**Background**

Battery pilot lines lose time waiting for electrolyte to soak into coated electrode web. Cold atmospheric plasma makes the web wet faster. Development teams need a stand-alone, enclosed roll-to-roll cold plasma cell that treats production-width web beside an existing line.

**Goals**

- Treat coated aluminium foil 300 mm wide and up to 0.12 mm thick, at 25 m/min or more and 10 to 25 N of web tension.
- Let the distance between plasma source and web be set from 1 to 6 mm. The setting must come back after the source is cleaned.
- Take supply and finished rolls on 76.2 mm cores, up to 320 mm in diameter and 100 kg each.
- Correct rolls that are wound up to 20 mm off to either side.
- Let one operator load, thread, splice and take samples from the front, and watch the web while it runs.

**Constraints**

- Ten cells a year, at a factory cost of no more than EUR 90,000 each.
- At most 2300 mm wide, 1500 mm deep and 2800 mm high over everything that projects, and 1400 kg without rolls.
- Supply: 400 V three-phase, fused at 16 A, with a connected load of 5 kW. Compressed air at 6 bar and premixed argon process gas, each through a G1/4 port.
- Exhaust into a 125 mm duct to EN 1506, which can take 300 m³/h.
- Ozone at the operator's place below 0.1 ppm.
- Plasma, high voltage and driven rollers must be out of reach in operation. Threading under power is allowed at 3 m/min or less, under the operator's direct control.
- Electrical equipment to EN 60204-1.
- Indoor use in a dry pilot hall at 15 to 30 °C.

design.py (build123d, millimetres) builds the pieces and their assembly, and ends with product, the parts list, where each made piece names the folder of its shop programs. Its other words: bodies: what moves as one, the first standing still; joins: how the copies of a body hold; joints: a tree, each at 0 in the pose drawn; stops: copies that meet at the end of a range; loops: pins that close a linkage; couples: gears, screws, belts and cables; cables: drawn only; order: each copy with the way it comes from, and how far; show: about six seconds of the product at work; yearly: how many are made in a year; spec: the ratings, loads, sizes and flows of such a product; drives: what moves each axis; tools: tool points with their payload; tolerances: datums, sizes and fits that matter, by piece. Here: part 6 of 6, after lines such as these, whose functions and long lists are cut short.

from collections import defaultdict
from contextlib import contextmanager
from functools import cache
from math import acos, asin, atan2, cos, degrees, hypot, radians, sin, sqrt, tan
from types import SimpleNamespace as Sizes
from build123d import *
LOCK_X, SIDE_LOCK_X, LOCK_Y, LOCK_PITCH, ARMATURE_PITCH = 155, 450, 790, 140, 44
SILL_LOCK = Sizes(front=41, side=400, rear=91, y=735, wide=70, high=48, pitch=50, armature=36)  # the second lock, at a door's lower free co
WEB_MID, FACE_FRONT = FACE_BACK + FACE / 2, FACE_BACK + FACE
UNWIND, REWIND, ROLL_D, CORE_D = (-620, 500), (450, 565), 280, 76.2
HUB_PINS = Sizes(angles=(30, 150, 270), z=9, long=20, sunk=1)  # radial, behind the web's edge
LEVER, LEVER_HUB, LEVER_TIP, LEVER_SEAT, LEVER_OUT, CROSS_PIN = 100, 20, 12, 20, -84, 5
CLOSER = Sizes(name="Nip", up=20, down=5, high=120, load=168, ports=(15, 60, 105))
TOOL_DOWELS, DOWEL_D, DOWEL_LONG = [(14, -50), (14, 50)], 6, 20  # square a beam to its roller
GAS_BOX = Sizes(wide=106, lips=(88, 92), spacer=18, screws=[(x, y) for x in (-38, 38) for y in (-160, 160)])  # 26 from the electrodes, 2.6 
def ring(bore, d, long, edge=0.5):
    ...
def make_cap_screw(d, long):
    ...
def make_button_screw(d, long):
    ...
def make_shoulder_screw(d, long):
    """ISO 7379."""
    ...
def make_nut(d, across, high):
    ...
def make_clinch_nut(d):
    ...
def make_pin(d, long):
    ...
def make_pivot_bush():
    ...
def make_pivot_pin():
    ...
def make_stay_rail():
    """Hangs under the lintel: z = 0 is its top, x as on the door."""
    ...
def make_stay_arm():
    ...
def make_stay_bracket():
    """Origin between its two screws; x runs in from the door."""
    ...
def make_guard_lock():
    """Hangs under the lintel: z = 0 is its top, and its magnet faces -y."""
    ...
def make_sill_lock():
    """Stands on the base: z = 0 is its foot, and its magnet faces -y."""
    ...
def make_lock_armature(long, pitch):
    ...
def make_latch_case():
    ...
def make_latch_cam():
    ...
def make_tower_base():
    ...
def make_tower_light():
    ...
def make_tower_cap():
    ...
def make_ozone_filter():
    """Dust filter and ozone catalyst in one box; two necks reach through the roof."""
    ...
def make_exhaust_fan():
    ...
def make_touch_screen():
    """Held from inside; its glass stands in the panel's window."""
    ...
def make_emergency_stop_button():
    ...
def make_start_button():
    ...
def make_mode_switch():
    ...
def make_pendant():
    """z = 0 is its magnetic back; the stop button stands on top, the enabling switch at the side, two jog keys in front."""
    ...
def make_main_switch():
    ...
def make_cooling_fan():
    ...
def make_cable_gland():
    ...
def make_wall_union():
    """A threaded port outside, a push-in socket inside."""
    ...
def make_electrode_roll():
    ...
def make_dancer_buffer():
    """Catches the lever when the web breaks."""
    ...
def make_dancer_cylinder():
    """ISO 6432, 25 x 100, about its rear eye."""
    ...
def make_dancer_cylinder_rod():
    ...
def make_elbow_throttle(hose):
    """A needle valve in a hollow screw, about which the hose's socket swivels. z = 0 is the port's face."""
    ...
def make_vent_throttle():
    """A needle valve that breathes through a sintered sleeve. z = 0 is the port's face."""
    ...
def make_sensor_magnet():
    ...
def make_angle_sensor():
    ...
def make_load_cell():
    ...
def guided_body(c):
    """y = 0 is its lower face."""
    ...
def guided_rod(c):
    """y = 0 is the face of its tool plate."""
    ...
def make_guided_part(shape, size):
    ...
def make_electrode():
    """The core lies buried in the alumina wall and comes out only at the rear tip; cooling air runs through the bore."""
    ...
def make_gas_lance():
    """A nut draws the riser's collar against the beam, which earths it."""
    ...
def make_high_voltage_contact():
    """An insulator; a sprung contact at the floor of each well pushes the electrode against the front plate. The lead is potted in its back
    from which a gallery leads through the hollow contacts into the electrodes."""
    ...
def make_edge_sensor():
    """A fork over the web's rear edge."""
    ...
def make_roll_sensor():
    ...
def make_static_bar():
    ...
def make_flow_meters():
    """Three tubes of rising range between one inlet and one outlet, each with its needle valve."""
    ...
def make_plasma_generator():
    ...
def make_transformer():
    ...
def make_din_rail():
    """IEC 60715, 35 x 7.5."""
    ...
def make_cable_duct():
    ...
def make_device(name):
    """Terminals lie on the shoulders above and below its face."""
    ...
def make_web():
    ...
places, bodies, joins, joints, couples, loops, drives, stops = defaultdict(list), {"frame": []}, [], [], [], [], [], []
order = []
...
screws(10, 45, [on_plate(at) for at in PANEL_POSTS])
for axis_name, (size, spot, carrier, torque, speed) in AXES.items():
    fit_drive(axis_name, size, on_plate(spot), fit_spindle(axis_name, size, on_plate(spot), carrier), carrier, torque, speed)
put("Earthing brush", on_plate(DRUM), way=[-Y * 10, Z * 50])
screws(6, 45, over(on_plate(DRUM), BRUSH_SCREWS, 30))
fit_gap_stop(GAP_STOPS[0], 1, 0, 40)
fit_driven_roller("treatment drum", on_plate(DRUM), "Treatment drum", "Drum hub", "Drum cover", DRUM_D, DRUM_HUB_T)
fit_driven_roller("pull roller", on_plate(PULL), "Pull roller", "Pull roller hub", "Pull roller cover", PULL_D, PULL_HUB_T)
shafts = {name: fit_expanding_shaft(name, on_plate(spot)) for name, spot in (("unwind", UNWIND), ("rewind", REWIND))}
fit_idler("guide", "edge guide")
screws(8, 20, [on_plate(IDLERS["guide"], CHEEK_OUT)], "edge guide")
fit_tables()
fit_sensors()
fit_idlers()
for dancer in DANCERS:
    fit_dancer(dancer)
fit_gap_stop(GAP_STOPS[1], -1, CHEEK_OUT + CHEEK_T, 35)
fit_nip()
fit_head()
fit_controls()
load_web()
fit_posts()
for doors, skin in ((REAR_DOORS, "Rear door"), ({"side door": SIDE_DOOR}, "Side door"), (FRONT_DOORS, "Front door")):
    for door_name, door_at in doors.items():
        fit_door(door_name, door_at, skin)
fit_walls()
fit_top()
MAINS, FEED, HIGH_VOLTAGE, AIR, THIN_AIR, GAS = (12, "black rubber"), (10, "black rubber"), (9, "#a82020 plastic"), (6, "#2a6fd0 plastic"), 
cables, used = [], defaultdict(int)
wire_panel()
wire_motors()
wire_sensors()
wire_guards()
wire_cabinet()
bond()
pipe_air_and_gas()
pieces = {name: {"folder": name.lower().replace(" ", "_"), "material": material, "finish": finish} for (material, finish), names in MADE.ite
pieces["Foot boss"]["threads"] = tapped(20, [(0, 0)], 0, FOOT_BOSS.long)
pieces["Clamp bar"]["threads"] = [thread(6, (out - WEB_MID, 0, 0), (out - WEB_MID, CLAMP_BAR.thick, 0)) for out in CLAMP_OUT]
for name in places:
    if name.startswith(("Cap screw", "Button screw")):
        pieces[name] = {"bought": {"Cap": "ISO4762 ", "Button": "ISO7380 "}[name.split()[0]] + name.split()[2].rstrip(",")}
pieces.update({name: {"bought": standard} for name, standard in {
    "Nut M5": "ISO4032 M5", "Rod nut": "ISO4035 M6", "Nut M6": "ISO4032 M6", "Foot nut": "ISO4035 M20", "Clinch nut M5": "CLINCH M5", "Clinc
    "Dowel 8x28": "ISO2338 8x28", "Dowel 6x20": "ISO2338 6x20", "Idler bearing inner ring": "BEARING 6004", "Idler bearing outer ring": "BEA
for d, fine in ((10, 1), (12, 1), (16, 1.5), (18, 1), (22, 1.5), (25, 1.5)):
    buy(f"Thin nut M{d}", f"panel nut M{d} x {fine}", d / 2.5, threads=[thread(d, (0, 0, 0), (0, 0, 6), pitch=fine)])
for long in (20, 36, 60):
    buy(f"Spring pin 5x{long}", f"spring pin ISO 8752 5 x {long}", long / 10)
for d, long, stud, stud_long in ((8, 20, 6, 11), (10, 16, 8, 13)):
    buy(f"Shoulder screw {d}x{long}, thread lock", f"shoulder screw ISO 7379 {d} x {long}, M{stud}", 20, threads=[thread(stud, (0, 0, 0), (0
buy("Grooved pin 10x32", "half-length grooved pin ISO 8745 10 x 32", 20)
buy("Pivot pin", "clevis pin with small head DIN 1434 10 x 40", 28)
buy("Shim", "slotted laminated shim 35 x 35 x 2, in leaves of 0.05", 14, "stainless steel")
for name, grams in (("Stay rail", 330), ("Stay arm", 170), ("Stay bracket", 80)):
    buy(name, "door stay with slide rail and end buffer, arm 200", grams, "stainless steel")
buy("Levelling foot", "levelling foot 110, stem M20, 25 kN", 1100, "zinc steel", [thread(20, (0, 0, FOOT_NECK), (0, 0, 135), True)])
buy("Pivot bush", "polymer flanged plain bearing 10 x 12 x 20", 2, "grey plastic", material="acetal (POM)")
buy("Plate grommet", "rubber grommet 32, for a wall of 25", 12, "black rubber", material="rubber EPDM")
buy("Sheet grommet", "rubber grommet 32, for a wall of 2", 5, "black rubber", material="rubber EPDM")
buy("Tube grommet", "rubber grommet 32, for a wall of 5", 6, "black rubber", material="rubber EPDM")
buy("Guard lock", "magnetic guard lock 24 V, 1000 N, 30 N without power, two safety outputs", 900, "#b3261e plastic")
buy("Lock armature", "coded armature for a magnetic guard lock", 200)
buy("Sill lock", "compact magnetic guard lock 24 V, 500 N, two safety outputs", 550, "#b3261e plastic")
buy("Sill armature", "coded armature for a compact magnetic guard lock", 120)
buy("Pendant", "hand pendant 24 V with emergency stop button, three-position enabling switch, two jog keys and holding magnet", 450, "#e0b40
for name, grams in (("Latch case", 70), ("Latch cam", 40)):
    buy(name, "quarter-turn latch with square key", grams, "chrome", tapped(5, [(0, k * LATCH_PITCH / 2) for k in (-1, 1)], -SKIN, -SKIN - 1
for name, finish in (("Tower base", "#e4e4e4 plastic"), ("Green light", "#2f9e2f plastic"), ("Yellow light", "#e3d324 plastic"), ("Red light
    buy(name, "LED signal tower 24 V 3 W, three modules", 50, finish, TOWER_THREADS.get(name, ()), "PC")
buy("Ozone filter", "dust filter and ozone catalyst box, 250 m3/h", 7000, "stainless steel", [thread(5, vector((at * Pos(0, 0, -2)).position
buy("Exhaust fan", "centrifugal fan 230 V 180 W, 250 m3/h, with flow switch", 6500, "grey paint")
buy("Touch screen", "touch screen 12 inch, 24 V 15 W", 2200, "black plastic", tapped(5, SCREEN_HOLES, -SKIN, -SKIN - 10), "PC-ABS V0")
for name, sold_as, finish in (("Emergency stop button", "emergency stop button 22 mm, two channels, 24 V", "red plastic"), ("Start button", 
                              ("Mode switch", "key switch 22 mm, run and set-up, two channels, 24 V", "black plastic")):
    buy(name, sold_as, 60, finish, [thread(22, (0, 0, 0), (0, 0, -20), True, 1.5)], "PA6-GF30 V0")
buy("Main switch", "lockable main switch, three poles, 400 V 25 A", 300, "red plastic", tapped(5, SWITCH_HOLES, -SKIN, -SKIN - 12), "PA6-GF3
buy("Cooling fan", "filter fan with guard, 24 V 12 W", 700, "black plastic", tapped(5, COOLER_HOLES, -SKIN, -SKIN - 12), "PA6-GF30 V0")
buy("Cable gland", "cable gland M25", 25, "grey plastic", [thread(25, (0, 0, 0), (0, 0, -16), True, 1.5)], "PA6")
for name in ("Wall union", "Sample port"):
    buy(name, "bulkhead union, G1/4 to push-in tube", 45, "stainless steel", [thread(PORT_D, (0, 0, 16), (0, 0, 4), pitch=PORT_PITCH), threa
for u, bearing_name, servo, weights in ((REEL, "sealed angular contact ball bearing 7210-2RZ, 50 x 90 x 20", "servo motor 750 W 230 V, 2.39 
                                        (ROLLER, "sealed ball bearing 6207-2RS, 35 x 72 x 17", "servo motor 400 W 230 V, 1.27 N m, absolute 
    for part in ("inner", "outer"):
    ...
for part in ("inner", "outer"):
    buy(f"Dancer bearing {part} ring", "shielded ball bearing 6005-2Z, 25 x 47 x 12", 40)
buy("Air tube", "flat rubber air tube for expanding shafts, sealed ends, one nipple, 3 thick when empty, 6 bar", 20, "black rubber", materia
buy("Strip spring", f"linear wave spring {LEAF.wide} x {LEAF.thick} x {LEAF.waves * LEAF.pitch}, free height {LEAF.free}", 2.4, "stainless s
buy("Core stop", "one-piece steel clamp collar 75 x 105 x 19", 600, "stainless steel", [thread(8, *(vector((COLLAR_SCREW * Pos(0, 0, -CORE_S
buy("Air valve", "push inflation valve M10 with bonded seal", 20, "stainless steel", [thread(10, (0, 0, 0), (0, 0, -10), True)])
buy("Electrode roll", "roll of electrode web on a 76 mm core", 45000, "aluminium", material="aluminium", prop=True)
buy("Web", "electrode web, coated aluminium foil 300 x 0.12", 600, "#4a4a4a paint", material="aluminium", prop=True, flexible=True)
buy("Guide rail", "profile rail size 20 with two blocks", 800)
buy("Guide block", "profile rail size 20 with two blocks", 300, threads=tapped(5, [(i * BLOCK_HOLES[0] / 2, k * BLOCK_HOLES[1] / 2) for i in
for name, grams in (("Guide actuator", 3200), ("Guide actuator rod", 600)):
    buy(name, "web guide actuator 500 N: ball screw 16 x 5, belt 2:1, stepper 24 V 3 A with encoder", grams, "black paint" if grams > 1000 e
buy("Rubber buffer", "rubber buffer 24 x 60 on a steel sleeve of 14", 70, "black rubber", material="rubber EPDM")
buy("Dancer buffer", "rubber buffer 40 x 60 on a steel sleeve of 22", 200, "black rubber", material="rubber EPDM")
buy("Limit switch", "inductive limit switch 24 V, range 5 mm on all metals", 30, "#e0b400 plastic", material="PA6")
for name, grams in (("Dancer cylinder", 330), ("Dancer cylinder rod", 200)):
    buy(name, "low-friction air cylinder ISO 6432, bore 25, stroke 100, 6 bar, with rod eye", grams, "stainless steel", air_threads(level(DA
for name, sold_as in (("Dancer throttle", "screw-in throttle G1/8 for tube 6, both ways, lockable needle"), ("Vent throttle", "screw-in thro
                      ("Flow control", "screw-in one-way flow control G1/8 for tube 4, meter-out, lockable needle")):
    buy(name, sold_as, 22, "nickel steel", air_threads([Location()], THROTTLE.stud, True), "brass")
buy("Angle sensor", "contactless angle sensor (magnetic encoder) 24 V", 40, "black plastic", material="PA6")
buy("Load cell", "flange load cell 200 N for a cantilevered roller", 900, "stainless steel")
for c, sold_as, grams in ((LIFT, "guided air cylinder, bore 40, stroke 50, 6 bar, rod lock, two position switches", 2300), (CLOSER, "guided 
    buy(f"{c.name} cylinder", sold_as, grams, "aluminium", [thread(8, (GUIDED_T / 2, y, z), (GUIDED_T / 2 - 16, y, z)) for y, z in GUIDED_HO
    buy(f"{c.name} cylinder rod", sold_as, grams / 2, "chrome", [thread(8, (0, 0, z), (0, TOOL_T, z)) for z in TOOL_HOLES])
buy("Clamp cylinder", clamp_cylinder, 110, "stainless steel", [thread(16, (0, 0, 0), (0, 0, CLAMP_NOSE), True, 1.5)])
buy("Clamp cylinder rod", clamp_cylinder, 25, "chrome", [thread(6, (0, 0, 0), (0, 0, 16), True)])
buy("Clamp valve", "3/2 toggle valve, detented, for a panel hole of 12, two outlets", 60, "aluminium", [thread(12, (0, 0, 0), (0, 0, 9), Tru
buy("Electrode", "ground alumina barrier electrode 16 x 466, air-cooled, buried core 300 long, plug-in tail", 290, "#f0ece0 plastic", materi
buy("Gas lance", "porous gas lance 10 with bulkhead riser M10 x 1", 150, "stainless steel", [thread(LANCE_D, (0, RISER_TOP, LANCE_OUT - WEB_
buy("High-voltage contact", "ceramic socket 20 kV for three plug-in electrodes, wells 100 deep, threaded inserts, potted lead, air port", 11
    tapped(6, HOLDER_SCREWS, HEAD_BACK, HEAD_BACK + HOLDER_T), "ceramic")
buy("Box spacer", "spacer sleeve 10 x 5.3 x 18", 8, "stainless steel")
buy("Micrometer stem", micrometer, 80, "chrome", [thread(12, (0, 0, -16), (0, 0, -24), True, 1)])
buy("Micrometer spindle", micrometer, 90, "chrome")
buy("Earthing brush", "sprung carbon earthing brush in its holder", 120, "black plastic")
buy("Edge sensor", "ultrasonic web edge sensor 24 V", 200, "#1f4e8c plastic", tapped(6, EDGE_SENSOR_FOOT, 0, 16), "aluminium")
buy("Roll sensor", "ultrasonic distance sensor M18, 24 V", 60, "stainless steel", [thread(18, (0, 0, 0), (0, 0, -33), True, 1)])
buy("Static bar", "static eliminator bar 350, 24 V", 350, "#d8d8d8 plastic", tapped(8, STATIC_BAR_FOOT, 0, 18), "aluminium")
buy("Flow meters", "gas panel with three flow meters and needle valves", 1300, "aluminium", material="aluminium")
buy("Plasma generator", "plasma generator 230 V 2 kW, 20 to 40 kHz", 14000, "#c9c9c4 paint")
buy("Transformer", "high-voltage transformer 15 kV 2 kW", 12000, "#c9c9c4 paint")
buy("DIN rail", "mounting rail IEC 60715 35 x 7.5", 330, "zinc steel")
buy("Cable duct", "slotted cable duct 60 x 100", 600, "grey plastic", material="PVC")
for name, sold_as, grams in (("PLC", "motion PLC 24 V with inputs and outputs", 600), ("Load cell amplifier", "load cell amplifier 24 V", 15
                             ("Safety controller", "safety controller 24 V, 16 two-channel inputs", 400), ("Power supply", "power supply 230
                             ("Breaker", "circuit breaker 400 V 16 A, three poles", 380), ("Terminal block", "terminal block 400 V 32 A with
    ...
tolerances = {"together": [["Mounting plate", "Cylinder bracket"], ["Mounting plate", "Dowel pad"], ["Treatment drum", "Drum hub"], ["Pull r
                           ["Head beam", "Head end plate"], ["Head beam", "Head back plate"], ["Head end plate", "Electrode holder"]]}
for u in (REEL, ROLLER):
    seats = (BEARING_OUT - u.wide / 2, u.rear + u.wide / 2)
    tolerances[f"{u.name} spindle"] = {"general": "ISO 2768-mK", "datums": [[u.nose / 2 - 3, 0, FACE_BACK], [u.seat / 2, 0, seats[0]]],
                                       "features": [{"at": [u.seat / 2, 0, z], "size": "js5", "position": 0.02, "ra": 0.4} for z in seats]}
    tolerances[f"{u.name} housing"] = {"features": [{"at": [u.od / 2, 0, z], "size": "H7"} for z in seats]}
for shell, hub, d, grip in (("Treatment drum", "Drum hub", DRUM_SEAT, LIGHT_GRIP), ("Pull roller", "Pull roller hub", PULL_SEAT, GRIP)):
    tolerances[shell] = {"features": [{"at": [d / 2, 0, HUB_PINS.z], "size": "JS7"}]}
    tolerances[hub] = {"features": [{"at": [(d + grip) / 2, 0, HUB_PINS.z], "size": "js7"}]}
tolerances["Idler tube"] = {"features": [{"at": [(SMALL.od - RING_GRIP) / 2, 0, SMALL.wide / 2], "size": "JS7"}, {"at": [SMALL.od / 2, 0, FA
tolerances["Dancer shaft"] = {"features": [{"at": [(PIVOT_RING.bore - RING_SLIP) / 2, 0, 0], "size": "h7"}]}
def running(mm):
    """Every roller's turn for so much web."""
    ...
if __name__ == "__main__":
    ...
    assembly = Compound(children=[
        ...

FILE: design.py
        *[at * make_nut(6, 10, 3.2) for at in places["Rod nut"]],  # Rod nut
        *[at * make_edge_sensor() for at in places["Edge sensor"]],  # Edge sensor
        *[at * make_roll_sensor() for at in places["Roll sensor"]],  # Roll sensor
        *[at * make_nut(18, 24, 6) for at in places["Thin nut M18"]],  # Thin nut M18
        *[at * make_static_bar() for at in places["Static bar"]],  # Static bar
        *[at * make_flow_meters() for at in places["Flow meters"]],  # Flow meters
        *[at * make_load_cell() for at in places["Load cell"]],  # Load cell
        *[at * make_sensor_magnet() for at in places["Sensor magnet"]],  # Sensor magnet
        *[at * make_pin(5, 60) for at in places["Spring pin 5x60"]],  # Spring pin 5x60
        *[at * make_pin(5, 36) for at in places["Spring pin 5x36"]],  # Spring pin 5x36
        *[at * make_pin(CROSS_PIN, HUB_PINS.long) for at in places["Spring pin 5x20"]],  # Spring pin 5x20
        *[at * make_dancer_cylinder() for at in places["Dancer cylinder"]],  # Dancer cylinder
        *[at * make_dancer_cylinder_rod() for at in places["Dancer cylinder rod"]],  # Dancer cylinder rod
        *[at * make_dancer_buffer() for at in places["Dancer buffer"]],  # Dancer buffer
        *[at * make_elbow_throttle(AIR[0]) for at in places["Dancer throttle"]],  # Dancer throttle
        *[at * make_vent_throttle() for at in places["Vent throttle"]],  # Vent throttle
        *[at * make_elbow_throttle(THIN_AIR[0]) for at in places["Flow control"]],  # Flow control
        *[at * make_shoulder_screw(8, 20) for at in places["Shoulder screw 8x20, thread lock"]],  # Shoulder screw 8x20, thread lock
        *[at * make_shoulder_screw(10, 16) for at in places["Shoulder screw 10x16, thread lock"]],  # Shoulder screw 10x16, thread lock
        *[at * make_angle_sensor() for at in places["Angle sensor"]],  # Angle sensor
        *[at * make_nut(5, 8, 4.7) for at in places["Nut M5"]],  # Nut M5
        *[at * make_pin(8, 28) for at in places["Dowel 8x28"]],  # Dowel 8x28
        *[at * make_pin(DOWEL_D, DOWEL_LONG) for at in places["Dowel 6x20"]],  # Dowel 6x20
        *[at * make_guided_part(guided_body, "Nip") for at in places["Nip cylinder"]],  # Nip cylinder
        *[at * make_guided_part(guided_rod, "Nip") for at in places["Nip cylinder rod"]],  # Nip cylinder rod
        *[at * make_guided_part(guided_body, "Lift") for at in places["Lift cylinder"]],  # Lift cylinder
        *[at * make_guided_part(guided_rod, "Lift") for at in places["Lift cylinder rod"]],  # Lift cylinder rod
        *[at * make_high_voltage_contact() for at in places["High-voltage contact"]],  # High-voltage contact
        *[at * make_gas_lance() for at in places["Gas lance"]],  # Gas lance
        *[at * make_nut(10, 14, 6) for at in places["Thin nut M10"]],  # Thin nut M10
        *[at * ring(5.3, 10, GAS_BOX.spacer, 0.3) for at in places["Box spacer"]],  # Box spacer
        *[at * make_electrode() for at in places["Electrode"]],  # Electrode
        *[at * make_transformer() for at in places["Transformer"]],  # Transformer
        *[at * make_plasma_generator() for at in places["Plasma generator"]],  # Plasma generator
        *[at * make_din_rail() for at in places["DIN rail"]],  # DIN rail
        *[at * make_device("PLC") for at in places["PLC"]],  # PLC
        *[at * make_device("Load cell amplifier") for at in places["Load cell amplifier"]],  # Load cell amplifier
        *[at * make_device("Stepper driver") for at in places["Stepper driver"]],  # Stepper driver
        *[at * make_device("Safety controller") for at in places["Safety controller"]],  # Safety controller
        *[at * make_device("Power supply") for at in places["Power supply"]],  # Power supply
        *[at * make_device("Contactor") for at in places["Contactor"]],  # Contactor
        *[at * make_device("Breaker") for at in places["Breaker"]],  # Breaker
        *[at * make_device("Terminal block") for at in places["Terminal block"]],  # Terminal block
        *[at * make_device("End clamp") for at in places["End clamp"]],  # End clamp
        *[at * make_cable_duct() for at in places["Cable duct"]],  # Cable duct
        *[at * make_device("Reel servo drive") for at in places["Reel servo drive"]],  # Reel servo drive
        *[at * make_device("Roller servo drive") for at in places["Roller servo drive"]],  # Roller servo drive
        *[at * make_device("Mains filter") for at in places["Mains filter"]],  # Mains filter
        *[at * make_device("Static bar supply") for at in places["Static bar supply"]],  # Static bar supply
        *[at * make_device("Ozone monitor") for at in places["Ozone monitor"]],  # Ozone monitor
        *[at * make_device("Valve terminal") for at in places["Valve terminal"]],  # Valve terminal
        *[at * make_device("Air service unit") for at in places["Air service unit"]],  # Air service unit
        *[at * make_device("Dancer regulator") for at in places["Dancer regulator"]],  # Dancer regulator
        *[at * make_device("Mass flow controller") for at in places["Mass flow controller"]],  # Mass flow controller
        *[at * make_electrode_roll() for at in places["Electrode roll"]],  # Electrode roll
        *[at * make_web() for at in places["Web"]],  # Web
        *[at * make_pivot_bush() for at in places["Pivot bush"]],  # Pivot bush
        *[at * make_pin(10, 32) for at in places["Grooved pin 10x32"]],  # Grooved pin 10x32
        *[at * make_pivot_pin() for at in places["Pivot pin"]],  # Pivot pin
        *[at * make_latch_case() for at in places["Latch case"]],  # Latch case
        *[at * make_latch_cam() for at in places["Latch cam"]],  # Latch cam
        *[at * make_stay_rail() for at in places["Stay rail"]],  # Stay rail
        *[at * make_stay_arm() for at in places["Stay arm"]],  # Stay arm
        *[at * make_stay_bracket() for at in places["Stay bracket"]],  # Stay bracket
        *[at * make_guard_lock() for at in places["Guard lock"]],  # Guard lock
        *[at * make_lock_armature(110, ARMATURE_PITCH) for at in places["Lock armature"]],  # Lock armature
        *[at * make_sill_lock() for at in places["Sill lock"]],  # Sill lock
        *[at * make_lock_armature(54, SILL_LOCK.armature) for at in places["Sill armature"]],  # Sill armature
        *[at * make_pendant() for at in places["Pendant"]],  # Pendant
        *[at * make_nut(6, 10, 5.2) for at in places["Nut M6"]],  # Nut M6
        *[at * make_main_switch() for at in places["Main switch"]],  # Main switch
        *[at * make_cooling_fan() for at in places["Cooling fan"]],  # Cooling fan
        *[at * make_cable_gland() for at in places["Cable gland"]],  # Cable gland
        *[at * make_nut(25, 32, 6) for at in places["Thin nut M25"]],  # Thin nut M25
        *[at * make_wall_union() for at in places["Wall union"]],  # Wall union
        *[at * make_wall_union() for at in places["Sample port"]],  # Sample port
        *[at * make_touch_screen() for at in places["Touch screen"]],  # Touch screen
        *[at * make_emergency_stop_button() for at in places["Emergency stop button"]],  # Emergency stop button
        *[at * make_start_button() for at in places["Start button"]],  # Start button
        *[at * make_mode_switch() for at in places["Mode switch"]],  # Mode switch
        *[at * make_nut(22, 27, 6) for at in places["Thin nut M22"]],  # Thin nut M22
        *[at * make_clinch_nut(5) for at in places["Clinch nut M5"]],  # Clinch nut M5
        *[at * make_tower_base() for at in places["Tower base"]],  # Tower base
        *[at * make_tower_light() for at in places["Green light"]],  # Green light
        *[at * make_tower_light() for at in places["Yellow light"]],  # Yellow light
        *[at * make_tower_light() for at in places["Red light"]],  # Red light
        *[at * make_tower_cap() for at in places["Tower cap"]],  # Tower cap
        *[at * make_ozone_filter() for at in places["Ozone filter"]],  # Ozone filter
        *[at * make_exhaust_fan() for at in places["Exhaust fan"]],  # Exhaust fan
        *[at * make_button_screw(5, 8) for at in places["Button screw M5x8"]],  # Button screw M5x8
        *[at * make_button_screw(5, 10) for at in places["Button screw M5x10"]],  # Button screw M5x10
        *[at * make_button_screw(5, 12) for at in places["Button screw M5x12, thread lock"]],  # Button screw M5x12, thread lock
        *[at * make_button_screw(5, 16) for at in places["Button screw M5x16, thread lock"]],  # Button screw M5x16, thread lock
        *[at * make_button_screw(5, 30) for at in places["Button screw M5x30"]],  # Button screw M5x30
        *[at * make_button_screw(6, 16) for at in places["Button screw M6x16"]],  # Button screw M6x16
        *[at * make_button_screw(6, 20) for at in places["Button screw M6x20"]],  # Button screw M6x20
        *[at * make_cap_screw(5, 16) for at in places["Cap screw M5x16"]],  # Cap screw M5x16
        *[at * make_cap_screw(5, 20) for at in places["Cap screw M5x20"]],  # Cap screw M5x20
        *[at * make_cap_screw(5, 25) for at in places["Cap screw M5x25"]],  # Cap screw M5x25
        *[at * make_cap_screw(5, 45) for at in places["Cap screw M5x45"]],  # Cap screw M5x45
        *[at * make_cap_screw(6, 12) for at in places["Cap screw M6x12, thread lock"]],  # Cap screw M6x12, thread lock
        *[at * make_cap_screw(6, 20) for at in places["Cap screw M6x20"]],  # Cap screw M6x20
        *[at * make_cap_screw(6, 25) for at in places["Cap screw M6x25, thread lock"]],  # Cap screw M6x25, thread lock
        *[at * make_cap_screw(6, 35) for at in places["Cap screw M6x35"]],  # Cap screw M6x35
        *[at * make_cap_screw(6, 40) for at in places["Cap screw M6x40"]],  # Cap screw M6x40
        *[at * make_cap_screw(6, 45) for at in places["Cap screw M6x45"]],  # Cap screw M6x45
        *[at * make_cap_screw(6, 90) for at in places["Cap screw M6x90"]],  # Cap screw M6x90
        *[at * make_cap_screw(8, 20) for at in places["Cap screw M8x20"]],  # Cap screw M8x20
        *[at * make_cap_screw(8, 25) for at in places["Cap screw M8x25"]],  # Cap screw M8x25
        *[at * make_cap_screw(8, 30) for at in places["Cap screw M8x30, thread lock"]],  # Cap screw M8x30, thread lock
        *[at * make_cap_screw(8, 35) for at in places["Cap screw M8x35"]],  # Cap screw M8x35
        *[at * make_cap_screw(8, 40) for at in places["Cap screw M8x40"]],  # Cap screw M8x40
        *[at * make_cap_screw(8, 70) for at in places["Cap screw M8x70, thread lock"]],  # Cap screw M8x70, thread lock
        *[at * make_cap_screw(8, 75) for at in places["Cap screw M8x75"]],  # Cap screw M8x75
        *[at * make_cap_screw(10, 20) for at in places["Cap screw M10x20"]],  # Cap screw M10x20
        *[at * make_cap_screw(10, 25) for at in places["Cap screw M10x25"]],  # Cap screw M10x25
        *[at * make_cap_screw(10, 30) for at in places["Cap screw M10x30"]],  # Cap screw M10x30
        *[at * make_cap_screw(10, 45) for at in places["Cap screw M10x45"]],  # Cap screw M10x45
        *[at * make_cap_screw(10, 60) for at in places["Cap screw M10x60"]],  # Cap screw M10x60
        *[at * make_cap_screw(10, 80) for at in places["Cap screw M10x80"]],  # Cap screw M10x80
        *[at * make_cap_screw(10, 110) for at in places["Cap screw M10x110"]],  # Cap screw M10x110
        *[at * make_cap_screw(12, 40) for at in places["Cap screw M12x40"]],  # Cap screw M12x40
    ])

product = {
    "name": "Enclosed roll-to-roll cold plasma cell for battery electrode web",
    "yearly": 10,
    "pieces": pieces,
    "bodies": bodies,
    "joins": joins,
    "joints": joints,
    "stops": stops,
    "loops": loops,
    "couples": couples,
    "drives": drives,
    "tools": [{"on": shafts[name], "at": vector(on_plate(spot, WEB_MID).position), "payload_kg": 100} for name, spot in (("unwind", UNWIND), ("rewind", REWIND))],
    "cables": cables,
    "tolerances": tolerances,
    "order": order,
    "show": [
        {"move": {"left door": 95, "right door": 95, "head lift": 30, "nip": CLOSER.up}, "seconds": 1.1},
        {"move": {**running(500), "edge guide": 12, "unwind dancer": -6, "rewind dancer": -8}, "seconds": 1.3, "steady": True},
        {"move": {"head lift": 0, "nip": 0}, "seconds": 1},
        {"move": {"left door": 0, "right door": 0}, "seconds": 0.9},
        {"move": {**running(1100), "edge guide": -14, "unwind dancer": -15, "rewind dancer": -2}, "seconds": 1.2, "steady": True},
        {"move": {**running(1700), "edge guide": 0, "unwind dancer": 0, "rewind dancer": 0}, "seconds": 1.2, "steady": True},
    ],
    "spec": {"grams": 1200000,
             "size": [2090, 1350, 2530],  # over the handles and the spigot
             "loads": [{"on": shafts["unwind"], "newtons": 1000, "way": [0, 0, -1], "at": vector(on_plate(UNWIND, WEB_MID).position)}],
             "volts": 400, "watts": 5000, "mates": [["Wall union-1", "G1/4"], ["Wall union-2", "G1/4"]]},
}
